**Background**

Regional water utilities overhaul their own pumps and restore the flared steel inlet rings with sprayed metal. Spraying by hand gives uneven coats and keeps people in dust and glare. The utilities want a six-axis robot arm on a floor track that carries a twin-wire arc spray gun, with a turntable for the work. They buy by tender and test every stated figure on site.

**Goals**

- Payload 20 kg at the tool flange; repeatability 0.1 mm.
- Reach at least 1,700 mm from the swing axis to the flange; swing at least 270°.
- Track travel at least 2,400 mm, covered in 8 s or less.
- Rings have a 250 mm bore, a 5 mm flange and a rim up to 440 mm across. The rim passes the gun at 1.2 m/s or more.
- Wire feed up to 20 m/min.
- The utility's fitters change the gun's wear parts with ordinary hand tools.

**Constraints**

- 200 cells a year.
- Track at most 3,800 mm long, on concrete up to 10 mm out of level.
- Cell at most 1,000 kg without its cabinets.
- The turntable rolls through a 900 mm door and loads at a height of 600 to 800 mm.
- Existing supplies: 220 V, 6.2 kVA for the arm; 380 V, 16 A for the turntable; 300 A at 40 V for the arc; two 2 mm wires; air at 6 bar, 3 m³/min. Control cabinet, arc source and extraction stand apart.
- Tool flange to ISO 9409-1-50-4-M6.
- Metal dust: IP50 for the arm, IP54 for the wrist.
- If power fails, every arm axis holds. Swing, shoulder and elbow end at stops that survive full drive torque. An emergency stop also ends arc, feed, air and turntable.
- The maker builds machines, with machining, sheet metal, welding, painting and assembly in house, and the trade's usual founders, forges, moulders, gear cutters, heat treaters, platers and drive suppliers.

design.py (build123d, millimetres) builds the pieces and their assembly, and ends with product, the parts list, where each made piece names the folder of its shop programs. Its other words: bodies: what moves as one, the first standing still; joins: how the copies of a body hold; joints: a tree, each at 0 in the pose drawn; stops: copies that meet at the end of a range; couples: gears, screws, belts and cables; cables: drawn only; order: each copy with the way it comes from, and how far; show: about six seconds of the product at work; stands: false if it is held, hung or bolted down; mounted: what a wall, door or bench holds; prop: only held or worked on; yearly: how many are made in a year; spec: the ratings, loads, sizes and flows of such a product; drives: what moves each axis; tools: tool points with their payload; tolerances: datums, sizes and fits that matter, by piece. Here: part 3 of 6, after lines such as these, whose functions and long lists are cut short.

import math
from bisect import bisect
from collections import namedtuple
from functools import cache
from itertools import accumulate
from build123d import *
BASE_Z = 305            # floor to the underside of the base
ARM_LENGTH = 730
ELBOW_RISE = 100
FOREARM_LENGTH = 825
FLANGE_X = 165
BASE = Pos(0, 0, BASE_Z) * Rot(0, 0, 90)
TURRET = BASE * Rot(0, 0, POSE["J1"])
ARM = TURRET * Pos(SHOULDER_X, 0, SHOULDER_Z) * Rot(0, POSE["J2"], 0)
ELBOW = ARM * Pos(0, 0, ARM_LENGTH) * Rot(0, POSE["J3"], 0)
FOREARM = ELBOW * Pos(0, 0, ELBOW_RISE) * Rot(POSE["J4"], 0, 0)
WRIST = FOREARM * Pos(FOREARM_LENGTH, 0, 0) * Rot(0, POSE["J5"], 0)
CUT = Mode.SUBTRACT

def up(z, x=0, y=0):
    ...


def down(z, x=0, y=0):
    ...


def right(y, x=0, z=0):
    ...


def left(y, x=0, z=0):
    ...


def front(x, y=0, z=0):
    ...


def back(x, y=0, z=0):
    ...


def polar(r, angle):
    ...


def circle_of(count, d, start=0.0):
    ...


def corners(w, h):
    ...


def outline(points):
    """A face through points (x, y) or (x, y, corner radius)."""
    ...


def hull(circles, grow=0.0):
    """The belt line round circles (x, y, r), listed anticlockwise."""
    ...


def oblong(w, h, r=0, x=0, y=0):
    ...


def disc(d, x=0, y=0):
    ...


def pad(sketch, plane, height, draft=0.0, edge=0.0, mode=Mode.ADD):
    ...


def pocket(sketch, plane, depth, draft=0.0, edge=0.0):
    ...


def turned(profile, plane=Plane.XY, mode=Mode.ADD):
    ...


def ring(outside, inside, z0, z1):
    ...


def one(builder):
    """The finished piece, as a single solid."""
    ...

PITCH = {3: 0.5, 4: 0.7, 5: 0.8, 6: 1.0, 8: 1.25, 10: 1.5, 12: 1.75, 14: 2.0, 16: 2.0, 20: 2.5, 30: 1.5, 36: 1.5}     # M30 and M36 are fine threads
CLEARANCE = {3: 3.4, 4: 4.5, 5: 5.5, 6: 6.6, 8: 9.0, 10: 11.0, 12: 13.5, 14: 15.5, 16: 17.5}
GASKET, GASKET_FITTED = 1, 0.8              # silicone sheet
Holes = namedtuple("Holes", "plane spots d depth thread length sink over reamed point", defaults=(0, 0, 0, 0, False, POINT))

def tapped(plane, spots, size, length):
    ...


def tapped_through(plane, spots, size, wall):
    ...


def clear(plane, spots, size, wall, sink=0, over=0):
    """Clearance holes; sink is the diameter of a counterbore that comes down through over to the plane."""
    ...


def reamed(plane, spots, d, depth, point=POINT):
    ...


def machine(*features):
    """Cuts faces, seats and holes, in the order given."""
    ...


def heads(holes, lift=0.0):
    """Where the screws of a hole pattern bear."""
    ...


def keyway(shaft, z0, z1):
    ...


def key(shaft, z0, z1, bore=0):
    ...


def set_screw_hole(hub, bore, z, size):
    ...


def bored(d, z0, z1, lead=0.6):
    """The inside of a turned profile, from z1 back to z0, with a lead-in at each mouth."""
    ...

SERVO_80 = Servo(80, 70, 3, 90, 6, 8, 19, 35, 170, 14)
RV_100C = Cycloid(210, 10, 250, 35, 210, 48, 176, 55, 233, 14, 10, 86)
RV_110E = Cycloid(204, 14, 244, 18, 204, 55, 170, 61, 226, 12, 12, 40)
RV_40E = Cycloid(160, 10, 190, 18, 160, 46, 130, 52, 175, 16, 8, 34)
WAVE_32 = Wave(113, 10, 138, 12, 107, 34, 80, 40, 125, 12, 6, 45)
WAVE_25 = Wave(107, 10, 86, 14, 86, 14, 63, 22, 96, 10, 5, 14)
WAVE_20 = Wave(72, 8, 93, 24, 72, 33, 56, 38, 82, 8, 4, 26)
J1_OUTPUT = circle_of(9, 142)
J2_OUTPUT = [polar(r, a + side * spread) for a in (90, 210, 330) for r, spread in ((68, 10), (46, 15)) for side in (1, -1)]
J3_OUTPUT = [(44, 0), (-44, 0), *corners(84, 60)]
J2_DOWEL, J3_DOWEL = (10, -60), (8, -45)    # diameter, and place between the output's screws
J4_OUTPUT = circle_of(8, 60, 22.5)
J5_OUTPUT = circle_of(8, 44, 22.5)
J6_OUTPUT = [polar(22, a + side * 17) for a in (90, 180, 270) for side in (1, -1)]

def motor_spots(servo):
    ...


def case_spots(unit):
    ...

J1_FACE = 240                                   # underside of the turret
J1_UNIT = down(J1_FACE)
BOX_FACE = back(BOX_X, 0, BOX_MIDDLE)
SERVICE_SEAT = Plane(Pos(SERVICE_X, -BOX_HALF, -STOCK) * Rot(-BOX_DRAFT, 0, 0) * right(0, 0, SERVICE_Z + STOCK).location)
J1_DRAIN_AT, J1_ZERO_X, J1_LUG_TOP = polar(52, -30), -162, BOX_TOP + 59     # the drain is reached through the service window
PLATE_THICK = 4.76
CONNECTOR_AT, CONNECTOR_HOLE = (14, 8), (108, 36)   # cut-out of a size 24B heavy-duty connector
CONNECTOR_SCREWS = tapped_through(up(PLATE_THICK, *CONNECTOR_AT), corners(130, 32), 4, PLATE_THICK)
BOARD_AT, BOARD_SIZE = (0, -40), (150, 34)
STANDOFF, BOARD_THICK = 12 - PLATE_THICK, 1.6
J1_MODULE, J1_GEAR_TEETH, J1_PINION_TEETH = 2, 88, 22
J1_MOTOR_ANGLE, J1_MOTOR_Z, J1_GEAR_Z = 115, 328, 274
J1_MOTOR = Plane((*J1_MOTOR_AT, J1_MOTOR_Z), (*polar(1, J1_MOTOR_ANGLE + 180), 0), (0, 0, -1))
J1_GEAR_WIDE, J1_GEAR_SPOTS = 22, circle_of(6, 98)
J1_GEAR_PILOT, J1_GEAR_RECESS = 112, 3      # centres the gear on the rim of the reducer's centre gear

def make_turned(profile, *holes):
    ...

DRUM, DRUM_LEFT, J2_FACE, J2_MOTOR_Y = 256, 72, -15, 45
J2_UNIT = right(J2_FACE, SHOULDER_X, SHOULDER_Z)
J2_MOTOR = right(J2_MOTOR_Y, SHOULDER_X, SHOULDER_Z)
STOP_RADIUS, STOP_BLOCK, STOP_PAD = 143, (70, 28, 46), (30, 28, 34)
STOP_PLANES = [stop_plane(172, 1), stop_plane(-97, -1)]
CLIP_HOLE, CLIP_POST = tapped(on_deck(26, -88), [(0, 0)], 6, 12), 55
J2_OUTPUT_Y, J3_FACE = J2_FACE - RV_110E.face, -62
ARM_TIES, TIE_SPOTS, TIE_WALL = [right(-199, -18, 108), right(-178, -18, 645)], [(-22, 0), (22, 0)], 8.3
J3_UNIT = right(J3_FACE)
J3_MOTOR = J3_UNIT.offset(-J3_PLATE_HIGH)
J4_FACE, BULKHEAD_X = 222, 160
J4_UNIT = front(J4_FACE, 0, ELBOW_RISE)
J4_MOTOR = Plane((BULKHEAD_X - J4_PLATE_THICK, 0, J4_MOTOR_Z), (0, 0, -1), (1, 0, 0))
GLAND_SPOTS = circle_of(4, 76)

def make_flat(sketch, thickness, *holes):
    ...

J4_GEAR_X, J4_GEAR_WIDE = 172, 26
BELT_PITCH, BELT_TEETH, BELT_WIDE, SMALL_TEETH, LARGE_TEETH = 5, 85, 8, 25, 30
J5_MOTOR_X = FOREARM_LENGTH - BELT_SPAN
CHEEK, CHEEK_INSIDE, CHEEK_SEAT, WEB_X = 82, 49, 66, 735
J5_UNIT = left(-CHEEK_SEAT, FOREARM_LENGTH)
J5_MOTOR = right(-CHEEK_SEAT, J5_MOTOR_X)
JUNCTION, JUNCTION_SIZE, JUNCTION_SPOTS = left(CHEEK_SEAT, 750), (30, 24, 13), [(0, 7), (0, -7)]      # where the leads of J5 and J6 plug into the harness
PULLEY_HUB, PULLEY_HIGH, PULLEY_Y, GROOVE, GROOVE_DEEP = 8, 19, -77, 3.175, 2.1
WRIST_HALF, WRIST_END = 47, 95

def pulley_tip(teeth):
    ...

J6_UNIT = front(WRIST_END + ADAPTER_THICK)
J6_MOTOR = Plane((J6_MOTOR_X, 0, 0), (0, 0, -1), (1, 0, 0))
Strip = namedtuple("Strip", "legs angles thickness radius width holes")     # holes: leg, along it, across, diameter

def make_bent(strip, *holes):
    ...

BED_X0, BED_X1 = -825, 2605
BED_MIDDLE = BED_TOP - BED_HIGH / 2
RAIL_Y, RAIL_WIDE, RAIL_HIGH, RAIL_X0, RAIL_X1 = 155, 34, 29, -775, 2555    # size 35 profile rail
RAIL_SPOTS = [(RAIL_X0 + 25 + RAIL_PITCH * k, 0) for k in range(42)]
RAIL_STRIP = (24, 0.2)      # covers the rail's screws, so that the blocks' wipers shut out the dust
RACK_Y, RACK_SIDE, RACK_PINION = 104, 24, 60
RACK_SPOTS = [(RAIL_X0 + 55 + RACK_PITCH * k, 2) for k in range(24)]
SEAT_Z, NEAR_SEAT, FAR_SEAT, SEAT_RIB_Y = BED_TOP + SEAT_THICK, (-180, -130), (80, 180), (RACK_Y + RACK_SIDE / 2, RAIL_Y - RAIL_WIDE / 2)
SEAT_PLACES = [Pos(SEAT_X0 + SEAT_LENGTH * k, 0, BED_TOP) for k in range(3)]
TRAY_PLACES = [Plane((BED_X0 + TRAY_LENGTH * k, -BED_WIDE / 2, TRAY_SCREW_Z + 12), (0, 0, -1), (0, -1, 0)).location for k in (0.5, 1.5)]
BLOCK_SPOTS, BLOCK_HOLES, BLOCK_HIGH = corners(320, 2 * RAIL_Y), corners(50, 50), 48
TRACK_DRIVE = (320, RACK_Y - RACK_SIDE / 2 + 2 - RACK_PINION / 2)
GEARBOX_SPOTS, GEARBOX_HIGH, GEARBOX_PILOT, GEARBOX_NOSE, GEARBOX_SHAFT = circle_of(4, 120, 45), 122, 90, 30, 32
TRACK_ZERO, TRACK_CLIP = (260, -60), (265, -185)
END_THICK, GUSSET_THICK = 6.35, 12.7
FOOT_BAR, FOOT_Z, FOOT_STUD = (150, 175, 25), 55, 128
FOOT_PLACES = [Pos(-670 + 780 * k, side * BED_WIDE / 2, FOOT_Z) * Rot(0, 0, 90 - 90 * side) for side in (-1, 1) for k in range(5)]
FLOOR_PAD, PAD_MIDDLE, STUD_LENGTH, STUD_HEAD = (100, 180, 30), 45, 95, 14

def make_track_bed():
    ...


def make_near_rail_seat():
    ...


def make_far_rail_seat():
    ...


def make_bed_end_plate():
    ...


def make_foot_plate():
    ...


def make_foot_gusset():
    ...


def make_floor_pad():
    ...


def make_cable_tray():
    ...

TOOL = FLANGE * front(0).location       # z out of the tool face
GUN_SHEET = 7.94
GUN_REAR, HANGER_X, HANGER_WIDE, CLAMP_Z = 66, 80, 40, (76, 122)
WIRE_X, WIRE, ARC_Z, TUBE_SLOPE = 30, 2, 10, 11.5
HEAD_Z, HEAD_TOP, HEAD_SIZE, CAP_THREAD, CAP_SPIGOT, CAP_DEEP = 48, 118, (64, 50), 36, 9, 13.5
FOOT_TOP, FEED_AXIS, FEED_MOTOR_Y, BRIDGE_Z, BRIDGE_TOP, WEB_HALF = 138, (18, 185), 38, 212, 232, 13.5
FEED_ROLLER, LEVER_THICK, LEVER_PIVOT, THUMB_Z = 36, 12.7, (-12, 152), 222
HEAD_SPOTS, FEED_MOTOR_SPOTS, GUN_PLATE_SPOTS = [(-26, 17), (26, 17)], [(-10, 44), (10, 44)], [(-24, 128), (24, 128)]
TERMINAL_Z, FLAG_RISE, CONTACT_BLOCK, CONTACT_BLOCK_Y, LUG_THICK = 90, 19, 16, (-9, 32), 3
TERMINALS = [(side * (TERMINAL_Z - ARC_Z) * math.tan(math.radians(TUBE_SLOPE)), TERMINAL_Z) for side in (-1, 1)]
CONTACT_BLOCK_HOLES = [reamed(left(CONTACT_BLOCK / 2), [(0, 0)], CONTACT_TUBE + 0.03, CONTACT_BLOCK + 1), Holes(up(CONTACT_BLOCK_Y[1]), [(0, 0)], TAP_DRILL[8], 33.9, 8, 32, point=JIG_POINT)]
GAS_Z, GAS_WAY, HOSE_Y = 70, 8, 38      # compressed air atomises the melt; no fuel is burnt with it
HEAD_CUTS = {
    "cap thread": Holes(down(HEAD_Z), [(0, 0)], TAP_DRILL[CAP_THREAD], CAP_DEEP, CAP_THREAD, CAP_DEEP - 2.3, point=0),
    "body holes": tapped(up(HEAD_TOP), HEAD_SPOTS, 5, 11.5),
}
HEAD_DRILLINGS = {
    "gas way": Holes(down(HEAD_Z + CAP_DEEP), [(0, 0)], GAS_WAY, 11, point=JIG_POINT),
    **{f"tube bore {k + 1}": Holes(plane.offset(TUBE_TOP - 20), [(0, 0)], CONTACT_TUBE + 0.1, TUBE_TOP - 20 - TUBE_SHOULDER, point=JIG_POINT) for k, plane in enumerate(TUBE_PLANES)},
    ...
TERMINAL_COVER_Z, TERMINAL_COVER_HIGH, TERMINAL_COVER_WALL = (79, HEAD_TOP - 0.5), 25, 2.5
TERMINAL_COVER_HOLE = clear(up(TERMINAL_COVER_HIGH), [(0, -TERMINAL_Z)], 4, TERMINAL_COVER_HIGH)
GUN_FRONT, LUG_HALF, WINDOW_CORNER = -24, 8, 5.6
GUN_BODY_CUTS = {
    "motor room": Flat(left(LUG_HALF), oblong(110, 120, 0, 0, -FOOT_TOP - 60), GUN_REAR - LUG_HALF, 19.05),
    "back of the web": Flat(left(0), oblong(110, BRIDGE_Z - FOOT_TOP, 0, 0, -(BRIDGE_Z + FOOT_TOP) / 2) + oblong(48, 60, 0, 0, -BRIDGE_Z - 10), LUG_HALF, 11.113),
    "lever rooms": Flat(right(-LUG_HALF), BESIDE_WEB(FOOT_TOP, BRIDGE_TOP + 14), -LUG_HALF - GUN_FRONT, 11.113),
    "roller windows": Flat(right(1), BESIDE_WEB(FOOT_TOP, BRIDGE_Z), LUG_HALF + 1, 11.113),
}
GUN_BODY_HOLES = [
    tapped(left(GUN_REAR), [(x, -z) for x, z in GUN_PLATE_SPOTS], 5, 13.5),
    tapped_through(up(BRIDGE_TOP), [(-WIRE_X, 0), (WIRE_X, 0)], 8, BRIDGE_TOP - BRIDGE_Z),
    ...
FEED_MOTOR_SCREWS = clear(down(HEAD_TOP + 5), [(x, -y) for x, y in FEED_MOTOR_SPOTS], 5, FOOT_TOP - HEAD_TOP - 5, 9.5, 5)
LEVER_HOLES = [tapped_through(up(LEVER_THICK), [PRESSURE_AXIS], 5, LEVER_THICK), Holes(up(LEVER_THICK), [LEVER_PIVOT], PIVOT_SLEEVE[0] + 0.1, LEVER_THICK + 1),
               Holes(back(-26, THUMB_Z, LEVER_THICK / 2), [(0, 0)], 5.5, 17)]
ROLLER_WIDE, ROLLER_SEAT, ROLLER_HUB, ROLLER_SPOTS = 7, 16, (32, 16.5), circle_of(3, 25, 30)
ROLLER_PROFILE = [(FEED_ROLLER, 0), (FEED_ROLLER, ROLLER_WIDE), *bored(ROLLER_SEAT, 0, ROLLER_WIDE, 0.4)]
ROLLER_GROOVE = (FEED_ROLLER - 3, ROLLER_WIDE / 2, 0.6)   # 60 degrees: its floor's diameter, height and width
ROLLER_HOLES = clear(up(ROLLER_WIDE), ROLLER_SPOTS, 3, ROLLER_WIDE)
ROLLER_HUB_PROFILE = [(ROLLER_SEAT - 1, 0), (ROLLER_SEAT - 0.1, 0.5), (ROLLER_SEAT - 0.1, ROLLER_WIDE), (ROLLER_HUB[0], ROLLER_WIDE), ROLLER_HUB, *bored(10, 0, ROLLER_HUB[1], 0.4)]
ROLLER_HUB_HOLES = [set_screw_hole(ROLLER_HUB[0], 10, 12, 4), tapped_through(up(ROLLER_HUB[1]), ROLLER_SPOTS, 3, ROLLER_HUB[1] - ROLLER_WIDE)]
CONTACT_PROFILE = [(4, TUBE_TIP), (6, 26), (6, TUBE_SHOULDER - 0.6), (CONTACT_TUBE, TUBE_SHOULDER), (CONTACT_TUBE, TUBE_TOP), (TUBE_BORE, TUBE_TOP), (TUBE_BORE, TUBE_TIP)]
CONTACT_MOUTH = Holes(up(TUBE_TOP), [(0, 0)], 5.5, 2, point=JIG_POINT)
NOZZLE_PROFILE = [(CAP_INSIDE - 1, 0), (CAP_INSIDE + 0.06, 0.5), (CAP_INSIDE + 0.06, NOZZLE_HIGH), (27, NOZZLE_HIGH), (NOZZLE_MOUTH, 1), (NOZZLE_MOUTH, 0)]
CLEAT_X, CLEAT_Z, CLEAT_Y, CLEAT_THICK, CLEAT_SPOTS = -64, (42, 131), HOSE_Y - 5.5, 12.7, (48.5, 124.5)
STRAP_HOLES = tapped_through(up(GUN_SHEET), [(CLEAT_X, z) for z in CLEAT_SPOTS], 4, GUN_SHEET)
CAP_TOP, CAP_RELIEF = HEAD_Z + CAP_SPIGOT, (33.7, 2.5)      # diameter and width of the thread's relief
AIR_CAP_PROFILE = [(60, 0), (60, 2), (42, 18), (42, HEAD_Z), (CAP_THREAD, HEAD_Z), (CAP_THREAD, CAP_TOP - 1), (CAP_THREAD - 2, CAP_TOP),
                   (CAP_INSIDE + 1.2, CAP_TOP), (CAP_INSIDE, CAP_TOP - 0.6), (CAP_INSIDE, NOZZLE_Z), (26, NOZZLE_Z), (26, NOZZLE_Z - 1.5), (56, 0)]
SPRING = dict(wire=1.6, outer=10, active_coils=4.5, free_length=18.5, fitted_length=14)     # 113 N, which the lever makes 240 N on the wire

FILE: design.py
def strap_outline():
    return oblong(CLEAT_THICK, CLEAT_Z[1] - CLEAT_Z[0], 2, CLEAT_X, sum(CLEAT_Z) / 2)


def make_hose_strap():
    return make_flat(strap_outline(), GUN_SHEET, STRAP_HOLES)


def gun_body_outline():
    return oblong(2 * WIRE_X + 16, BRIDGE_TOP - HEAD_TOP, 0, 0, (BRIDGE_TOP + HEAD_TOP) / 2)


def make_gun_body():
    with BuildPart() as p:
        pad(gun_body_outline(), right(GUN_REAR), GUN_REAR - GUN_FRONT)
        machine(*GUN_BODY_CUTS.values(), *GUN_BODY_HOLES, FEED_MOTOR_SCREWS)
    return one(p)


def head_outline():
    w, d = HEAD_SIZE[0] / 2, HEAD_SIZE[1] / 2
    return outline([(w, d), (-w, d), (-w, 13 - d), (13 - w, -d), (w - 13, -d), (w, 13 - d)])


def make_spray_head():
    with BuildPart() as p:
        pad(head_outline(), up(HEAD_Z), HEAD_TOP - HEAD_Z)
        machine(*HEAD_CUTS.values(), *HEAD_DRILLINGS.values())
    return one(p)


def lever_outline():
    return outline([(-20, 144, 6), (-3, 144, 6), (-3, 192, 6), (-11, 208, 6), (-11, 231, 3), (-26, 231, 3), (-26, 186, 10)])


def make_pressure_lever():
    return make_flat(lever_outline(), LEVER_THICK, *LEVER_HOLES)


def make_feed_roller():
    floor, z, wide = ROLLER_GROOVE
    mouth = wide / 2 + 3 * math.tan(math.radians(30))
    with BuildPart() as p:
        turned(ROLLER_PROFILE)
        turned([(floor, z - wide / 2), (floor + 6, z - mouth), (floor + 6, z + mouth), (floor, z + wide / 2)], mode=CUT)
        machine(ROLLER_HOLES)
    return one(p)


def make_roller_hub():
    with BuildPart() as p:
        turned(ROLLER_HUB_PROFILE)
        machine(*ROLLER_HUB_HOLES)
        keyway(10, -1, ROLLER_HUB[1] + 1)
    return one(p)


def make_contact_tube():
    return make_turned(CONTACT_PROFILE, CONTACT_MOUTH)


def make_gas_nozzle():
    return make_turned(NOZZLE_PROFILE)


def make_air_cap():
    with BuildPart() as p:
        turned(AIR_CAP_PROFILE)
        turned(ring(CAP_THREAD + 1, CAP_RELIEF[0], HEAD_Z, HEAD_Z + CAP_RELIEF[1]), mode=CUT)
    return one(p)


def make_contact_block():
    (y0, y1), d = CONTACT_BLOCK_Y, CONTACT_BLOCK
    return make_turned([(0, y0), (d, y0), (d, y1), (0, y1)], *CONTACT_BLOCK_HOLES)


def terminal_cover_outline():
    return oblong(HEAD_SIZE[0], TERMINAL_COVER_Z[1] - TERMINAL_COVER_Z[0], 0, 0, -sum(TERMINAL_COVER_Z) / 2)


def terminal_room():
    """Open toward the cables and toward the gun's body."""
    floor, wall, rib = -TERMINAL_COVER_Z[0] - TERMINAL_COVER_WALL, HEAD_SIZE[0] / 2 - TERMINAL_COVER_WALL, -TERMINAL_Z - 9
    return outline([(-40, floor, 4), (-40, -HEAD_TOP - 6, 4), (wall, -HEAD_TOP - 6, 4), (wall, floor, 4), (4.5, floor, 4), (4.5, rib, 4), (-4.5, rib, 4), (-4.5, floor, 4)])


def make_terminal_cover():
    with BuildPart() as p:
        pad(terminal_cover_outline(), up(0), TERMINAL_COVER_HIGH)
        pad(terminal_room(), up(0), TERMINAL_COVER_HIGH - TERMINAL_COVER_WALL, mode=CUT)
        machine(TERMINAL_COVER_HOLE)
    return one(p)


def make_lever_spring():
    return make_turned(ring(SPRING["outer"], SPRING["outer"] - 2 * SPRING["wire"], 0, SPRING["fitted_length"]))


# ---------------------------------------------------------------- turntable
TABLE = Pos(678, -945, 0)
CABINET_WIDE, CABINET_DEEP, CABINET_Z, TABLE_TOP = 720, 690, 130, 645
WALL, TOP_THICK, FLOOR_THICK, TAB_THICK = 3.04, 9.53, 6.35, 4.76
WALL_HIGH = TABLE_TOP - TOP_THICK - CABINET_Z
WALL_MIDDLE = CABINET_Z + WALL_HIGH / 2
SWITCH_AT, SOCKET_AT = (-290, 530), (-88, 485)
FITTING_SPOTS = [(SWITCH_AT[0], SWITCH_AT[1] + 35), (SWITCH_AT[0], SWITCH_AT[1] - 35), (SOCKET_AT[0] - 24, SOCKET_AT[1]), (SOCKET_AT[0] + 24, SOCKET_AT[1])]
BREAKER_AT, BREAKER_SCREWS, BREAKER_GLANDS, GLAND_HOLE = (-200, 500), (60, -60), (22, -22), 20.5    # on the back
CONTACTOR_AT, CONTACTOR_SIZE, CONTACTOR_GLANDS = (200, 520), (100, 160, 95), (-30, 0, 30)      # inside the back; the robot's stop circuit holds it in
TABLE_BOSS, TABLE_BOSS_AT = (22, 12, 0, 35), (-193, -65)
FRONT_FLAT = CABINET_WIDE - 4 * WALL
BACK_RETURN = 90    # the shell and the back meet so far from the rear corners
CABINET = Strip([CABINET_DEEP - BACK_RETURN - 2 * WALL, FRONT_FLAT, CABINET_DEEP - BACK_RETURN - 2 * WALL], [90, 90], WALL, WALL, WALL_HIGH,
                [(1, FRONT_FLAT / 2 + x, WALL_MIDDLE - z, d) for x, z, d in [*((x, z, CLEARANCE[5]) for x, z in FITTING_SPOTS), (*SWITCH_AT, GLAND_HOLE)]])
CABINET_BACK = Strip([BACK_RETURN - 2 * WALL, FRONT_FLAT, BACK_RETURN - 2 * WALL], [90, 90], WALL, WALL, WALL_HIGH,
                     [(1, FRONT_FLAT / 2 + 24 * i, 24 * j, 11) for i in range(-4, 5) for j in range(-1, 2)]       # vents
                     + [(1, FRONT_FLAT / 2 - BREAKER_AT[0], WALL_MIDDLE - BREAKER_AT[1] - v, d) for spots, d in ((BREAKER_SCREWS, CLEARANCE[5]), (BREAKER_GLANDS, GLAND_HOLE)) for v in spots]
                     + [(1, FRONT_FLAT / 2 - CONTACTOR_AT[0], WALL_MIDDLE - CONTACTOR_AT[1] - v, CLEARANCE[5]) for v in BREAKER_SCREWS])
CABINET_PLACE = Plane((-CABINET_WIDE / 2, CABINET_DEEP / 2 - BACK_RETURN, WALL_MIDDLE), (0, -1, 0), (1, 0, 0)).location
BACK_PLACE = Plane((CABINET_WIDE / 2, CABINET_DEEP / 2 - BACK_RETURN, WALL_MIDDLE), (0, 1, 0), (-1, 0, 0)).location
CASTOR_SPOTS, TABLE_MOTOR_SPOTS, PLATTER_SPOTS = corners(600, 590), circle_of(4, 130, 45), circle_of(4, 125)
CABINET_EARTH = tapped_through(up(FLOOR_THICK), [(0, -290)], 6, FLOOR_THICK)
HUB_Z, HUB_HIGH, PLATTER_THICK = 658, 42, 12.7
HUB_PROFILE = [(75, 0), (75, 20), (160, 20), (160, HUB_HIGH), *bored(35, 0, HUB_HIGH, 1)]
HUB_HOLES = [set_screw_hole(75, 35, 10, 8), tapped_through(up(HUB_HIGH), PLATTER_SPOTS, 8, 22)]
WORK_BORE, WORK_FLANGE = 250, 5     # three clamps centre the work by its bore and hold its flange down
WORK_CLAMP_HOLES = tapped_through(up(PLATTER_THICK), circle_of(3, WORK_BORE - 20, 90), 8, PLATTER_THICK)
WORK_CLAMP_PROFILE = [(18.4, 0.1), (19.6, 0.7), (19.6, WORK_FLANGE), (32, WORK_FLANGE), (32, WORK_FLANGE + 5), (30, WORK_FLANGE + 6), *bored(CLEARANCE[8], 0.1, WORK_FLANGE + 6, 0.4)]


def make_cabinet_shell():
    return make_bent(CABINET)


def cabinet_top_outline():
    return oblong(CABINET_WIDE, CABINET_DEEP, 6) - disc(60.3) - [disc(CLEARANCE[8], *s) for s in TABLE_MOTOR_SPOTS]


def cabinet_floor_outline():
    return oblong(CABINET_WIDE - 2 * WALL, CABINET_DEEP - 2 * WALL, 4) - oblong(500, 480, 40) - [disc(CLEARANCE[12], *s) for s in CASTOR_SPOTS]


def platter_outline():
    return disc(290) - disc(40) - [disc(CLEARANCE[8], *s) for s in PLATTER_SPOTS]


def side_tab_outline():
    return oblong(56, 100, 2) - disc(11, 8, 28)


def top_tab_outline():
    return oblong(58, 40, 2)


def make_cabinet_back():
    return make_bent(CABINET_BACK)


def make_cabinet_top():
    return make_flat(cabinet_top_outline(), TOP_THICK)


def make_cabinet_floor():
    return make_flat(cabinet_floor_outline(), FLOOR_THICK, CABINET_EARTH)


def make_earthing_tab():
    return make_flat(side_tab_outline(), TAB_THICK)


def make_top_tab():
    return make_flat(top_tab_outline(), TAB_THICK)


def make_table_boss():
    return make_turned(ring(*TABLE_BOSS))


def make_platter():
    return make_flat(platter_outline(), PLATTER_THICK, WORK_CLAMP_HOLES)


def make_work_clamp():
    return make_turned(WORK_CLAMP_PROFILE)


def make_platter_hub():
    with BuildPart() as p:
        turned(HUB_PROFILE)
        machine(*HUB_HOLES)
        keyway(35, -1, HUB_HIGH + 1)
    return one(p)


# ---------------------------------------------------------------- standard parts
HEAD = {3: (5.5, 2.5), 4: (7, 3), 5: (8.5, 4), 6: (10, 5), 8: (13, 6), 10: (16, 8), 12: (18, 10), 14: (21, 12), 16: (24, 14), 24: (36, 12)}    # head, key


def hexagon(across):
    return outline(circle_of(6, across / math.cos(math.radians(30))))


def shank(d, length):
    tip = min(0.12 * d, 0.6)
    return [(0, -length), (d - 2 * tip, -length), (d, tip - length), (d, 0)]


@cache
def cap_screw(d, length):
    head, across = HEAD[d]
    with BuildPart() as p:
        turned([*shank(d, length), (head, 0), (head, 0.9 * d), (head - 0.18 * d, d), (0, d)])
        pocket(hexagon(across), up(d), 0.55 * d)
    return one(p)


@cache
def button_screw(d, length):
    head, high = {4: 7.6, 5: 9.5, 6: 10.5, 8: 14}[d], 0.55 * d
    with BuildPart() as p:
        turned([*shank(d, length), (head, 0), (head, 0.15 * high), (0.9 * head, 0.45 * high), (0.5 * head, high), (0, high)])
        pocket(hexagon(HEAD[d][1] - 1), up(high), 0.6 * high)
    return one(p)


@cache
def set_screw(d, length):
    with BuildPart() as p:
        turned([*shank(d, length), (0, 0)])
        pocket(hexagon(d / 2), up(0), min(0.5 * d, 0.4 * length))
    return one(p)


@cache
def nut(d, across, high):
    with BuildPart() as p:
        pad(hexagon(across), up(0), high)
        turned([(d, 0), (across, 0), (across * 1.16, 0.1 * high), (across * 1.16, 0.9 * high), (across, high), (d, high)], mode=Mode.INTERSECT)
    return one(p)


def dowel(d, length):
    return make_turned([(0, 0), (d - 1.2, 0), (d, 0.6), (d, length - 0.6), (d - 1.2, length), (0, length)])


def plain_ring(outside, inside, z0, z1):
    return make_turned(ring(outside, inside, z0, z1))


def o_ring(bore):
    return Solid.make_torus(bore / 2 + 1, 1)


def ring_groove(bore, depth):
    """Face groove for an O-ring of 2 mm cord."""
    turned(ring(bore + 4.7, bore - 0.7, 0, depth), mode=CUT)


def inner_ring(bore, outside, wide):
    return plain_ring(bore + 0.3 * (outside - bore), bore, 0, wide)


def outer_ring(bore, outside, wide):
    return plain_ring(outside, bore + 0.3 * (outside - bore) + 0.1, 0, wide)


def buffer(d, high, size, stud):
    return make_turned([*shank(size, stud), (d, 0), (d, high, 3), (0, high)])


def buffer_sleeve(d, high, pin):
    return make_turned([(pin - 0.4, 0), (d, 0), (d, high, 2), (pin - 0.4, high)])


def ribbed_plug(bore, high):
    ribs = [point for z in (1, 4.5) for point in ((bore - 1.6, z), (bore + 2, z + 2), (bore + 2, z + 2.5), (bore - 1.6, z + 2.5))]
    return make_turned([(0, high), (0, high - 2), (bore - 8, high - 2), (bore - 8, 0), (bore - 1.6, 0), *ribs, (bore - 1.6, high)])


WRIST_LEADS = [(9, 0, 6), (0, 9, 4), (0, -9, 6), (-9, 0, 4)]     # y, z and diameter in the fork's neck
J1_LEADS = [(-18, 8, 9), (-20, -4, 6), (8, 17, 9), (18, 4, 6), (0, -8, 26)]     # x, y and diameter in the J1 tube


def cable_grommet(bore, leads):
    return make_turned([(0, 0), (bore + 1, 0), (bore + 1, 9), (bore - 1, 10), (0, 10)], *(Holes(up(10), [(u, v)], d - 0.4, 11) for u, v, d in leads))


def ring_lug(size, palm, thick, barrel, reach):
    with BuildPart() as p:
        pad(hull([(0, 0, palm / 2), (-18, 0, barrel / 2 - 0.5)]) - disc(size + 0.4), up(0), thick)
        pad(disc(barrel), back(-14, 0, barrel / 2 + 0.1), reach - 14)
    return one(p)


def flag_lug(size, palm, thick, barrel, rise):
    """Its barrel lies across the palm, rise from the eye."""
    with BuildPart() as p:
        pad(hull([(0, 0, palm / 2), (0, -rise + 1, barrel / 2)]) - disc(size + 0.4), up(0), thick)
        pad(disc(barrel), back(barrel / 2, -rise, barrel / 2 + 0.1), 20)
    return one(p)


HARNESS, LEAD_PAIR, LEAD_REACH = 26, 15, 17
SADDLE_THREADS = tapped(down(0), TIE_SPOTS, 6, 14)


def harness_saddle():
    half = HARNESS / 2
    with BuildPart() as p:
        pad(outline([(half, 0), (28, 0, 2.5), (28, 22, 3), (half, 29, 6), (-half, 29, 6), (-28, 22, 3), (-28, 0, 2.5), (-half, 0), (-half, HARNESS - 1, 12), (half, HARNESS - 1, 12)]), right(8), 16)
        machine(SADDLE_THREADS)
    return one(p)


POST_THREAD = tapped(up(CLIP_POST), [(0, 0)], 6, 10)


def clip_post():
    with BuildPart() as p:
        pad(hexagon(10), up(0), CLIP_POST)
        turned([*shank(6, 10), (0, 0)])
        machine(POST_THREAD)
    return one(p)


def cable_clip(bundle, reach):
    """The bundle runs along y, reach from the screw."""
    high = bundle / 2 + 2
    with BuildPart() as p:
        pad(disc(bundle + 4, -reach, high) + oblong(reach + 6, 2, 0, 5 - reach / 2, 1) - disc(bundle - 0.6, -reach, high), right(7.5), 15)
        machine(clear(up(2), [(0, 0)], 6, 2))
    return one(p)


def stud(size, length):
    return [{"male": True, "d": size, "pitch": PITCH[size], "from": [0, 0, 0], "to": [0, 0, -length]}]


# ---------------------------------------------------------------- servo motors: z = 0 is the mounting face, the shaft points to +z
def servo_zone(m, a, b):
    return -round(b * m.length), -round(a * m.length)


def servo_room(m):
    return round(0.76 * m.frame)


@cache
def servo_housing(m):
    f, cap, room = m.frame, round(0.8 * m.length), servo_room(m)
    notches = [hull([(x, y, HEAD[m.screw][0] / 2 + 2), (1.3 * x, 1.3 * y, HEAD[m.screw][0] + 2)]) for x, y in motor_spots(m)]
    grooves = [Rot(0, 0, turn) * oblong(6, 0.05 * f, 0, f / 2, y * f) for turn in (0, 90, 180, 270) for y in (-0.16, 0, 0.16)]
    with BuildPart() as p:
        pad(oblong(f, f, 0.12 * f), up(0), -m.flange)
        pad(oblong(f - 2, f - 2) - notches - grooves, up(-m.flange), m.flange - round(0.58 * m.length))
        pad(oblong(f, f) - notches, up(-round(0.58 * m.length)), round(0.58 * m.length) - cap)
        pad(oblong(0.74 * f, 0.74 * f, 0.2 * f), up(-cap), cap - m.length, edge=0.04 * f)
        turned([(0, 0), (m.spigot, 0), (m.spigot, m.lip - 0.5), (m.spigot - 1, m.lip), (0, m.lip)])
        pad(oblong(0.27 * f, 0.14 * m.length, 3), left(f / 2 - 2, 0, -0.68 * m.length), m.plug + 2, edge=1.5)      # power and brake socket
        pad(disc(0.18 * f), left(0.3 * f, 0, -0.89 * m.length), 0.2 * f + m.plug, edge=1.5)                        # encoder socket
        turned(ring(room, 0, *servo_zone(m, 0.09, 0.75)), mode=CUT)
        turned(ring(round(0.56 * f), 0, *servo_zone(m, 0.82, 0.96)), mode=CUT)
        turned(ring(m.shaft + 0.1, 0, -cap - 8, m.lip), mode=CUT)
        ring_groove(m.spigot + 2, -1.5)
        machine(clear(down(-m.flange), motor_spots(m), m.screw, m.flange))
    return one(p)


@cache
def servo_stator(m):
    return plain_ring(servo_room(m), round(0.55 * m.frame) + 1, *servo_zone(m, 0.12, 0.56))


def shaft_thread(m):
    return tapped(up(m.reach), [(0, 0)], {22: 8, 19: 6, 14: 5}[m.shaft], m.shaft - 2)


@cache
def servo_rotor(m):
    with BuildPart() as p:
        turned([(0, -round(0.94 * m.length)), (m.shaft, -round(0.94 * m.length)), (m.shaft, m.reach - 0.6), (m.shaft - 1.2, m.reach), (0, m.reach)])
        turned(ring(round(0.55 * m.frame), 0, servo_zone(m, 0.12, 0.56)[0], -round(0.09 * m.length) - 0.1))
        key(m.shaft, m.lip + 7, m.reach - 2)
        machine(shaft_thread(m))
    return one(p)


@cache
def servo_brake(m):
    return plain_ring(servo_room(m), m.shaft + 2, servo_zone(m, 0.6, 0.75)[0], servo_zone(m, 0.6, 0.75)[1])


@cache
def servo_encoder(m):
    return plain_ring(round(0.56 * m.frame), m.shaft + 1, *servo_zone(m, 0.82, 0.92))


# ---------------------------------------------------------------- cycloidal reducers
OUTPUT_THREADS = {RV_100C: tapped(up(RV_100C.face), [(x, -y) for x, y in J1_OUTPUT], 12, 21), RV_110E: tapped(up(RV_110E.face), J2_OUTPUT, 12, 22), RV_40E: tapped(up(RV_40E.face), J3_OUTPUT, 14, 19),
                  WAVE_32: tapped(up(WAVE_32.face), J4_OUTPUT, 8, 14), WAVE_25: tapped(up(WAVE_25.face), J5_OUTPUT, 6, 11), WAVE_20: tapped(up(WAVE_20.face), J6_OUTPUT, 5, 10)}
CARRIER_HOLES = {RV_100C: Holes(up(RV_100C.face), [(J1_DRAIN_AT[0], -J1_DRAIN_AT[1])], 7, RV_100C.face - 26, point=0),     # grease way
                 **{u: reamed(up(u.face), [(0, y)], d, d) for u, (d, y) in ((RV_110E, J2_DOWEL), (RV_40E, J3_DOWEL))}}
DISC_Z, DISC_THICK = (3, 14), 10


def cycloid_posts(u, grow=0):
    return [disc(0.16 * u.hub + grow, *s) for s in circle_of(6, (u.hub + u.hollow) / 2)]


PILOT_PLAY = 0.04   # pilots are h7


def cycloid_case(u):
    seat = u.hub + 18
    with BuildPart() as p:
        turned([(seat, -u.lip), (u.pilot - 2, -u.lip), (u.pilot - PILOT_PLAY, 1 - u.lip), (u.pilot - PILOT_PLAY, 0), (u.flange, 0), (u.flange, u.thick - 1), (u.flange - 2, u.thick), (u.body, u.thick), (u.body, u.end),
                (seat, u.end), (seat, 26), (u.hub + 6, 26), (u.hub + 6, 1), (seat, 1)])
        ring_groove(u.pilot + 1, 1.5)
        machine(clear(up(u.thick), case_spots(u), u.screw, u.thick))
    return one(p)


def cycloid_bearing(u):
    return plain_ring(u.hub + 18, u.hub + 0.1, 0, 10)


def cycloid_seal(u):
    return plain_ring(u.hub + 18, u.hub, u.end - 8, u.end - 1)


def cycloid_carrier(u):
    with BuildPart() as p:
        turned(ring(u.hub, u.hollow + 0.1, -9, 1))
        pad(Sketch() + cycloid_posts(u), up(1), 25)
        turned([(u.hollow + 0.1, 26), (u.hub, 26), (u.hub, u.end), (u.hub - PILOT_PLAY, u.end), (u.hub - PILOT_PLAY, u.face - 1), (u.hub - 2, u.face), (min(u.hollow, 73), u.face), (min(u.hollow, 73), 34), (u.hollow + 0.1, 34)])
        machine(OUTPUT_THREADS[u], CARRIER_HOLES[u])
    return one(p)


@cache
def cycloid_disc(u):
    """Thirty-nine lobes; they lie on the posts and cranks of the carrier."""
    lobes = [polar(u.hub / 2 + 1.2 * math.cos(math.pi * k / 2), 360 * k / 156) for k in range(157)]
    edge = Face(Wire([Edge.make_three_point_arc(lobes[k - 1], lobes[k], lobes[k + 1]) if k else Edge.make_three_point_arc(lobes[155], lobes[0], lobes[1]) for k in range(0, 156, 2)]))
    return make_flat(edge - disc(u.hollow + 2) - cycloid_posts(u), DISC_THICK)


def input_gear(u, m, gap):
    """Slides on the shaft of a motor that stands gap behind the reducer's face."""
    end = m.reach - gap
    with BuildPart() as p:
        turned([(u.hollow, m.lip + 5 - gap), (u.hollow, 30), (16, 30), (16, end + 10), (CLEARANCE[shaft_thread(m).thread], end + 10), (CLEARANCE[shaft_thread(m).thread], end), (m.shaft, end),
                (m.shaft, m.lip + 6 - gap), (m.shaft + 2, m.lip + 5 - gap)])
        keyway(m.shaft, -gap, end - 1)
    return one(p)


CENTRE_GEAR_TOP = J1_FACE - J1_GEAR_Z - J1_GEAR_RECESS
CENTRE_GEAR_THREADS = tapped(down(CENTRE_GEAR_TOP), J1_GEAR_SPOTS, 5, 13)


def centre_gear():
    top, rim = CENTRE_GEAR_TOP, J1_GEAR_PILOT - 0.02
    return make_turned([(66, top), (rim, top), (rim, top + 19), (RV_100C.hollow, top + 19), (RV_100C.hollow, 30), (66, 30)], CENTRE_GEAR_THREADS)


# ---------------------------------------------------------------- strain wave units
def wave_case(u):
    race = u.hub + 12
    with BuildPart() as p:
        turned([(u.shaft + 0.1, -u.lip), (u.pilot - 1.2, -u.lip), (u.pilot - PILOT_PLAY, 0.6 - u.lip), (u.pilot - PILOT_PLAY, 0), (u.flange, 0), (u.flange, min(u.thick, u.end - 0.6)), (u.body, min(u.thick, u.end - 0.6) + 0.01), (u.body, u.end),
                (race, u.end), (race, u.end - 10), (u.hub + 1, u.end - 10), (u.hub + 1, 3 - u.lip), (u.shaft + 0.1, 3 - u.lip)])
        machine(wave_screws(u))
    return one(p)


def wave_screws(u):
    if u is WAVE_25:
        return clear(down(-u.lip), case_spots(u), u.screw, u.lip)
    return clear(up(19), case_spots(u), u.screw, 19, 7.5, 5) if u is WAVE_20 else clear(up(u.thick), case_spots(u), u.screw, u.thick)


def wave_bearing(u):
    return plain_ring(u.hub + 12, u.hub + 0.1, u.end - 10, u.end)


def wave_flexspline(u):
    bore, floor = 34 if u is WAVE_32 else 0, u.face - OUTPUT_THREADS[u].depth - 3
    return make_turned([(u.hub - 2, 3.5 - u.lip), (u.hub, 3.5 - u.lip), (u.hub, u.face - 0.6), (u.hub - 1.2, u.face), (bore, u.face), (bore, floor), (u.hub - 2, floor)], OUTPUT_THREADS[u])


def wave_generator(u, reach, bore):
    with BuildPart() as p:
        turned([(bore, -reach), (u.shaft - 1.2, -reach), (u.shaft, 0.6 - reach), (u.shaft, 3.1 - u.lip), (u.hub - 2.2, 3.1 - u.lip), (u.hub - 2.2, 14 - u.lip), (bore, 14 - u.lip)])
        if u is WAVE_32:
            turned(ring(u.shaft + 6, bore, J4_GEAR_WIDE - reach, -u.lip - 1))      # the gear's shoulder
            key(u.shaft, 2 - reach, J4_GEAR_WIDE - 2 - reach, u.shaft - 6)
        if u is WAVE_25:
            key(u.shaft, 2 - reach, -u.lip - 2)
        if u is WAVE_20:
            keyway(bore, -reach - 1, 2)
    return one(p)


def toothed_belt():
    """The belt's back."""
    wheels = [(FOREARM_LENGTH, 0, pulley_tip(LARGE_TEETH) / 2), (J5_MOTOR_X, 0, pulley_tip(SMALL_TEETH) / 2)]
    return make_flat(hull(wheels, 1.7) - hull(wheels), BELT_WIDE)


def stop_pad():
    with BuildPart() as p:
        pad(oblong(*STOP_PAD[1:], 3), up(0), STOP_PAD[0], edge=2)
        machine(clear(up(11), [(0, 0)], 6, 11, 11, STOP_PAD[0]))
    return one(p)


def harness_gland():
    with BuildPart() as p:
        turned([(49.8, -8), (49.8, 0), (92, 0), (92, 5, 1.5), (62, 5), (58, 18, 5), (44, 22), (42, 40), (HARNESS, 40), (HARNESS, 26), (34, 22), (34, -8)])
        machine(clear(up(5), GLAND_SPOTS, 4, 5))
    return one(p)


def junction_plug():
    long, wide, high = JUNCTION_SIZE
    return make_flat(oblong(long, wide, 2), high, clear(up(high), JUNCTION_SPOTS, 4, high))


GLAND_AT = [(-22, 0), (22, 0)]


def connector_socket():
    with BuildPart() as p:
        pad(oblong(140, 45, 4), up(0), 5)
        pad(oblong(116, 43, 5), up(5), 20)
        pad(oblong(104, 34, 2), up(0), -18)
        pocket(oblong(100, 30, 3), up(25), 16)
        pad(oblong(96, 8, 3, 0, -28), up(8), 24, edge=2)    # locking lever
        pad(oblong(60, 6, 0, 0, -23), up(10), 8)
        machine(clear(up(5), CONNECTOR_SCREWS.spots, 4, 5))
    return one(p)


def connector_hood():
    with BuildPart() as p:
        pad(oblong(116, 43, 5), up(25), 52, 2, 3)
        pad(oblong(100.04, 30.04, 3.02), up(25), -15)
        for x, y in GLAND_AT:
            pad(hexagon(30), up(77, x, y), 7)
            turned([(0, 84), (28, 84), (28, 102, 5), (0, 102)], up(0, x, y))
    return one(p)


# ---------------------------------------------------------------- bought parts of the track
def profile_rail():
    w = RAIL_WIDE / 2
    side = [(w, 0), (w, 9), (w - 5, 14), (w - 5, 18), (w, 22), (w, 26), (w - 3, RAIL_HIGH)]
    with BuildPart() as p:
        pad(outline(side + [(-y, z) for y, z in side[::-1]]), front(RAIL_X0), RAIL_X1 - RAIL_X0)
        machine(RAIL_SCREWS)
    return one(p)


RAIL_SCREWS = clear(up(RAIL_HIGH - 12), RAIL_SPOTS, 8, RAIL_HIGH - 12, 14, 12)
RACK_SCREWS = clear(up(RACK_SIDE - 7), RACK_SPOTS, 6, RACK_SIDE - 7, 11, 7)._replace(d=7)
BLOCK_THREADS = tapped(up(BLOCK_HIGH), BLOCK_HOLES, 8, 13)


def rail_strip():
    return make_flat(oblong(RAIL_X1 - RAIL_X0, RAIL_STRIP[0], 0, (RAIL_X0 + RAIL_X1) / 2), RAIL_STRIP[1])


def runner_block():
    w = RAIL_WIDE / 2 + 0.05
    side = [(w, 7), (w, 9), (w - 5, 14), (w - 5, 18), (w, 22), (w, RAIL_HIGH + RAIL_STRIP[1] + 0.1)]
    with BuildPart() as p:
        pad(oblong(70, BLOCK_HIGH - 7.5, 0, 0, BLOCK_HIGH / 2 + 3.75), front(-40), 80)
        pad(oblong(68, BLOCK_HIGH - 10, 2, 0, BLOCK_HIGH / 2 + 3), front(-56), 112)
        pad(outline(side + [(-y, z) for y, z in side[::-1]]), front(-60), 120, mode=CUT)
        machine(BLOCK_THREADS)
    return one(p)


def rack():
    return make_flat(oblong(RAIL_X1 - RAIL_X0, RACK_SIDE, 0, (RAIL_X0 + RAIL_X1) / 2), RACK_SIDE, RACK_SCREWS)


GEARBOX_THREADS = tapped(up(GEARBOX_HIGH), motor_spots(SERVO_80), 6, 14)
GEARBOX_SCREWS = clear(up(10), GEARBOX_SPOTS, 8, 10)


def gearbox_case():
    nose, top = -GEARBOX_NOSE, GEARBOX_HIGH
    with BuildPart() as p:
        pad(oblong(101, 101, 8), up(0), 10)
        turned([(0, nose), (GEARBOX_PILOT - 2, nose), (GEARBOX_PILOT - PILOT_PLAY, nose + 1), (GEARBOX_PILOT - PILOT_PLAY, 0), (100, 0), (100, 96), (0, 96)])
        pad(oblong(80, 80, 8), up(96), top - 96)
        turned([(0, nose), (GEARBOX_SHAFT + 0.1, nose), (GEARBOX_SHAFT + 0.1, 18), (78, 18), (78, 80), (36.1, 80), (36.1, top - 4), (SERVO_80.spigot, top - 4), (SERVO_80.spigot, top), (0, top)], mode=CUT)
        machine(GEARBOX_SCREWS, GEARBOX_THREADS)
    return one(p)


PINION_Z = SEAT_Z + 2 - BASE_Z      # the teeth run 32 from the gearbox's nose, and pass over the feet of the buffer brackets


def gearbox_output():
    with BuildPart() as p:
        turned([(0, PINION_Z), (GEARBOX_SHAFT, PINION_Z), (GEARBOX_SHAFT, 18.1), (76, 18.1), (76, 52), (0, 52)])
        key(GEARBOX_SHAFT, PINION_Z + 2, PINION_Z + 38)
    return one(p)


def gearbox_input():
    with BuildPart() as p:
        turned([(0, 52.5), (76, 52.5), (76, 79.9), (36, 79.9), (36, GEARBOX_HIGH - 6), (21, GEARBOX_HIGH - 6), (19, GEARBOX_HIGH - 7), (19, GEARBOX_HIGH - 37), (0, GEARBOX_HIGH - 37)])
        keyway(19, GEARBOX_HIGH - 36, GEARBOX_HIGH)
    return one(p)


RACK_PINION_HOLE = set_screw_hole(52, GEARBOX_SHAFT, 33, 6)


def rack_pinion():
    with BuildPart() as p:
        turned([(RACK_PINION - 4.2, 0), (RACK_PINION - 4.2, 24), (52, 24), (52, 42), *bored(GEARBOX_SHAFT, 0, 42)])
        keyway(GEARBOX_SHAFT, -1, 43)
        machine(RACK_PINION_HOLE)
    return one(p)

def levelling_screw():
    with BuildPart() as p:
        turned([*shank(30, STUD_LENGTH - STUD_HEAD), (0, 0)])
        pad(hexagon(24), up(0), STUD_HEAD)
        turned(ring(CLEARANCE[16], 0, -STUD_LENGTH, STUD_HEAD), mode=CUT)
    return one(p)


# ---------------------------------------------------------------- bought parts of gun and turntable
FEED_MOTOR_THREADS = tapped(down(FOOT_TOP), [(x, -y) for x, y in FEED_MOTOR_SPOTS], 5, 11)


def feed_motor():
    with BuildPart() as p:
        pad(oblong(40, 62, 4, 0, 32), up(FOOT_TOP), BRIDGE_Z - FOOT_TOP - 2)
        turned([(0, BRIDGE_Z - 4), (66, BRIDGE_Z - 4), (66, 240), (61, 243), (60, 335, 6), (0, 335)], up(0, 0, FEED_MOTOR_Y))
        turned([(0, -21), (10.1, -21), (10.1, -8), (28, -8), (28, 8), (10.1, 8), (10.1, 21), (0, 21)], front(0, *FEED_AXIS), CUT)
        machine(FEED_MOTOR_THREADS)
    return one(p)


def feed_shaft():
    with BuildPart() as p:
        turned([(0, -43), (10, -43), (10, -7.9), (27, -7.9), (27, 7.9), (10, 7.9), (10, 43), (0, 43)])
        key(10, 28, 42)
        key(10, -42, -28)
    return one(p)


def liner_fitting():
    with BuildPart() as p:
        turned([(0, -16), (8, -16), (8, 0), (10, 0), (10, 20), (14, 22), (14, 40, 2), (0, 40)])
        pad(hexagon(13), up(0), 7)
        turned(ring(3, 0, -16, 40), mode=CUT)
    return one(p)


def hose_elbow():
    high = HOSE_Y - HEAD_SIZE[1] / 2
    with BuildPart() as p:
        turned([*shank(12, 20), (0, 0)])
        pad(hexagon(17), up(0), high + 7)
        pad(disc(11), back(0, 0, high), 28)
        turned(ring(GAS_WAY + 0.2, 0, -20, high + 4.5), mode=CUT)
        pad(disc(GAS_WAY), back(0, 0, high), 28, mode=CUT)
    return one(p)


def star_knob():
    with BuildPart() as p:
        turned([*shank(6, 16), (16, 0), (16, 14), (0, 14)])
        pad(outline([(*polar(44 if k % 2 else 13, 45 * k), 6.5 if k % 2 else 4) for k in range(8)]), up(14), 12, edge=3)
    return one(p)


def thumb_screw():
    return make_turned([*shank(4, 40), (10, 0), (10, 3), (18, 3), (18, 9, 1.5), (0, 9)])


TABLE_MOTOR_THREADS = tapped(up(0), TABLE_MOTOR_SPOTS, 8, 14)
SPINDLE_TOP = HUB_Z + HUB_HIGH - TABLE_TOP + TOP_THICK


def table_motor():
    with BuildPart() as p:
        turned([(0, -340), (120, -340, 12), (120, -150), (140, -150), (140, -22), (160, -22), (160, 0), (60, 0), (60, 6), (35.1, 6), (35.1, -50), (90, -50), (90, -80), (0, -80)])
        pad(oblong(70, 80, 6), right(-50, 0, -230), 45, edge=4)
        machine(TABLE_MOTOR_THREADS)
    return one(p)


def table_spindle():
    with BuildPart() as p:
        turned([(0, -79.9), (88, -79.9), (88, -50.1), (35, -50.1), (35, SPINDLE_TOP - 1), (33, SPINDLE_TOP), (0, SPINDLE_TOP)])
        key(35, SPINDLE_TOP - 38, SPINDLE_TOP - 3)
    return one(p)


WHEEL_AT = (32, 50 - CABINET_Z)


def castor_fork():
    with BuildPart() as p:
        turned([(0, -20), (66, -20), (66, -6), (50, 0), (12, 0), (12, 24), (0, 24)])
        for y in (21, -18):
            pad(outline([(-26, -18), (30, -18), (WHEEL_AT[0] + 16, WHEEL_AT[1] - 12, 10), (WHEEL_AT[0] - 12, WHEEL_AT[1] - 12, 10)]), right(y), 3)
        pad(disc(12), right(25, *WHEEL_AT), 50)
        pad(oblong(50, 30, 4, -50), up(-19), 3)     # brake pedal
    return one(p)


def castor_wheel():
    return make_turned([(12.1, -17), (30, -17), (34, -8), (72, -8), (76, -16), (100, -16, 6), (100, 16, 6), (76, 16), (72, 8), (34, 8), (30, 17), (12.1, 17)])


SWITCH_THREADS, SOCKET_THREADS = tapped(down(0), [(0, 35), (0, -35)], 5, 10), tapped(down(0), [(24, 0), (-24, 0)], 5, 10)
BREAKER_THREADS = tapped(down(0), [(0, v) for v in BREAKER_SCREWS], 5, 10)


def gland_entries(*places):
    return [{"male": False, "d": 20, "pitch": 1.5, "from": [0, v, 0], "to": [0, v, 12]} for v in places]


def cable_gland():
    with BuildPart() as p:
        turned([*shank(20, 12), (22, 0), (22, 24, 4), (0, 24)])
        pad(hexagon(24), up(0), 6)
        turned(ring(9, 0, -12, 24), mode=CUT)
    return one(p)


def motor_breaker():
    with BuildPart() as p:
        pad(oblong(93, 147, 6), up(0), 78, edge=4)
        for x in (-14, 14):
            pad(oblong(22, 16, 3, x), up(78), 6, edge=1.5)
        pad(Sketch() + [disc(20, 0, v) for v in BREAKER_GLANDS], up(0), 12, mode=CUT)
        machine(BREAKER_THREADS)
    return one(p)


def contactor():
    wide, high, deep = CONTACTOR_SIZE
    with BuildPart() as p:
        pad(oblong(wide, high, 6), up(0), deep, edge=4)
        for x in CONTACTOR_GLANDS:
            pad(disc(22), right(-high / 2, x, deep / 2), 20, edge=4)
        machine(BREAKER_THREADS)
    return one(p)


def reversing_switch():
    with BuildPart() as p:
        pad(oblong(78, 106, 4), up(0), 100, edge=3)
        pad(disc(30), left(53, 0, 50), 10)
        pad(oblong(56, 14, 6, -6), left(63, 0, 50).rotated((0, 35, 0)), 14, edge=3)
        pad(disc(20), up(0), 12, mode=CUT)
        machine(SWITCH_THREADS)
    return one(p)


def wall_inlet():
    with BuildPart() as p:
        pad(outline([(-44, -36, 9), (42, -50, 9), (42, 50, 9), (-44, 36, 9)]), up(0), 78, edge=4)
        for x, top in ((-20, 43), (18, 49)):    # heads of its cover screws
            pad(disc(10), left(30, x, 36), top - 30, edge=1.5)
        machine(SOCKET_THREADS)
    return one(p)


def inlet_collar():
    return make_turned([(0, 0), (76, 0), (76, 5), (58, 5), (58, 34), (66, 34), (66, 44), (44, 44), (44, 10), (0, 10)])


def cable_coupler():
    return make_turned([(0, 12), (42, 12), (44, 13), (44, 44), (56, 44), (52, 90, 20), (38, 112), (42, 114), (42, 128, 5), (14, 134), (12, 156), (0, 156)])


def workpiece():
    return make_turned([(WORK_BORE, 0), (305, 0, 3), (305, 100, 20), (440, 134), (438, 138), (297, 103, 24), (297, WORK_FLANGE), (WORK_BORE, WORK_FLANGE)])


# ---------------------------------------------------------------- places
def placed(shape, frame, spots):
    return [frame * spot * shape for spot in spots]


def motor_heads(m):
    return heads(clear(down(-m.flange), motor_spots(m), m.screw, m.flange))


def spots_on(plane, spots):
    return [plane.location * Pos(*s) for s in spots]


RV1, RV2, RV3 = TURRET * J1_UNIT.location, TURRET * J2_UNIT.location, ELBOW * J3_UNIT.location
HD4, HD5, HD6 = ELBOW * J4_UNIT.location, FOREARM * J5_UNIT.location, WRIST * J6_UNIT.location
STUD_TOP = FLOOR_PAD[2] + STUD_LENGTH - FOOT_Z
GEARBOX, CARRIAGE_CLIP = Pos(*TRACK_DRIVE, BASE_Z), Pos(*TRACK_CLIP, BASE_Z) * Rot(0, 0, -50)
M1, M2, M3 = TURRET * J1_MOTOR.location, TURRET * J2_MOTOR.location * Rot(0, 0, 180), ELBOW * J3_MOTOR.location
M4, M5, M6 = ELBOW * J4_MOTOR.location, FOREARM * J5_MOTOR.location * Rot(0, 0, 90), WRIST * J6_MOTOR.location
M7 = GEARBOX * down(GEARBOX_HIGH).location
J1_GEAR_TURN = TURRET * Rot(0, 0, J1_MOTOR_ANGLE + 180 / J1_GEAR_TEETH)
J1_GEAR, J1_PINION = J1_GEAR_TURN * Pos(0, 0, J1_GEAR_Z), M1 * Pos(0, 0, 15)
J4_GEAR, J4_PINION = ELBOW * front(J4_GEAR_X, 0, ELBOW_RISE).location, M4 * Pos(0, 0, 7)
MOTOR_PULLEY, REDUCER_PULLEY = M5 * Pos(0, 0, -PULLEY_Y - CHEEK_SEAT), FOREARM * right(PULLEY_Y, FOREARM_LENGTH).location
J2_OUT, J3_OUT = ARM * right(J2_FACE).location, ARM * right(J3_FACE, 0, ARM_LENGTH).location
J4_OUT, J5_OUT, J6_OUT = FOREARM * front(J4_FACE).location, WRIST * left(-CHEEK_SEAT).location, TOOL * Pos(0, 0, J6_UNIT.origin.X - FLANGE_X)
PLATE, SERVICE = BASE * BOX_FACE.offset(GASKET_FITTED).location, BASE * SERVICE_SEAT.location
CONNECTOR = PLATE * Pos(*CONNECTOR_AT, PLATE_THICK)
BOARD = PLATE * down(-STANDOFF, *BOARD_AT).location
STOP_PLACES = [plane.location for plane in STOP_PLANES]
CLIP = TURRET * CLIP_HOLE.plane.location
ADAPTER = WRIST * front(WRIST_END).location
FEED_SIDES = [front(0, *FEED_AXIS).location * turn * Pos(0, 0, WIRE_X - ROLLER_WIDE / 2) for turn in (Rot(0, 0, 0), Rot(180, 0, 0))]
LEVER_SIDES = [front(WEB_HALF + LEVER_THICK), back(-WEB_HALF - LEVER_THICK)]
CABINET_FRONT = right(-CABINET_DEEP / 2)
BREAKER, CONTACTOR = left(CABINET_DEEP / 2, *BREAKER_AT), right(CABINET_DEEP / 2 - WALL, *CONTACTOR_AT)
INLET = TABLE * CABINET_FRONT.location * Pos(*SOCKET_AT)
CASTOR_PLACES = [Pos(x, y, CABINET_Z) * Rot(0, 0, turn) for (x, y), turn in zip(CASTOR_SPOTS, (160, 20, -25, 155))]
HUB = TABLE * Pos(0, 0, HUB_Z)


def on_terminals(y):
    return [left(y, x, z).location for x, z in TERMINALS]


def on_levers(y, z, out):
    return [plane.location * Pos(y, z * plane.z_dir.X, out) for plane in LEVER_SIDES]


if __name__ == "__main__":
    assembly = Compound(children=[
        Location() * make_track_bed(),  # Track bed-1
        *placed(make_bed_end_plate(), Location(), [back(BED_X0, 0, BED_MIDDLE).location, front(BED_X1, 0, BED_MIDDLE).location]),  # Bed end plate
        *placed(make_foot_plate(), Location(), FOOT_PLACES),  # Foot plate
        *placed(make_foot_gusset(), Location(), [at * front(x - GUSSET_THICK / 2, 0, FOOT_BAR[2]).location for at in FOOT_PLACES for x in (-58, 58)]),  # Foot gusset
        *placed(make_floor_pad(), Location(), [at * Pos(0, FOOT_STUD, -FOOT_Z) for at in FOOT_PLACES]),  # Floor pad
        *placed(levelling_screw(), Location(), [at * Pos(0, FOOT_STUD, STUD_TOP - STUD_HEAD) for at in FOOT_PLACES]),  # Levelling screw
        *placed(nut(30, 46, 15), Location(), [at * Pos(0, FOOT_STUD, FOOT_BAR[2]) for at in FOOT_PLACES]),  # Levelling nut
        *placed(cap_screw(16, 120), Location(), [at * Pos(0, FOOT_STUD, STUD_TOP) for at in FOOT_PLACES]),  # Hold-down screw
        *placed(make_near_rail_seat(), Location(), SEAT_PLACES),  # Near rail seat
        *placed(make_far_rail_seat(), Location(), SEAT_PLACES),  # Far rail seat
        *placed(make_cable_tray(), Location(), TRAY_PLACES),  # Cable tray
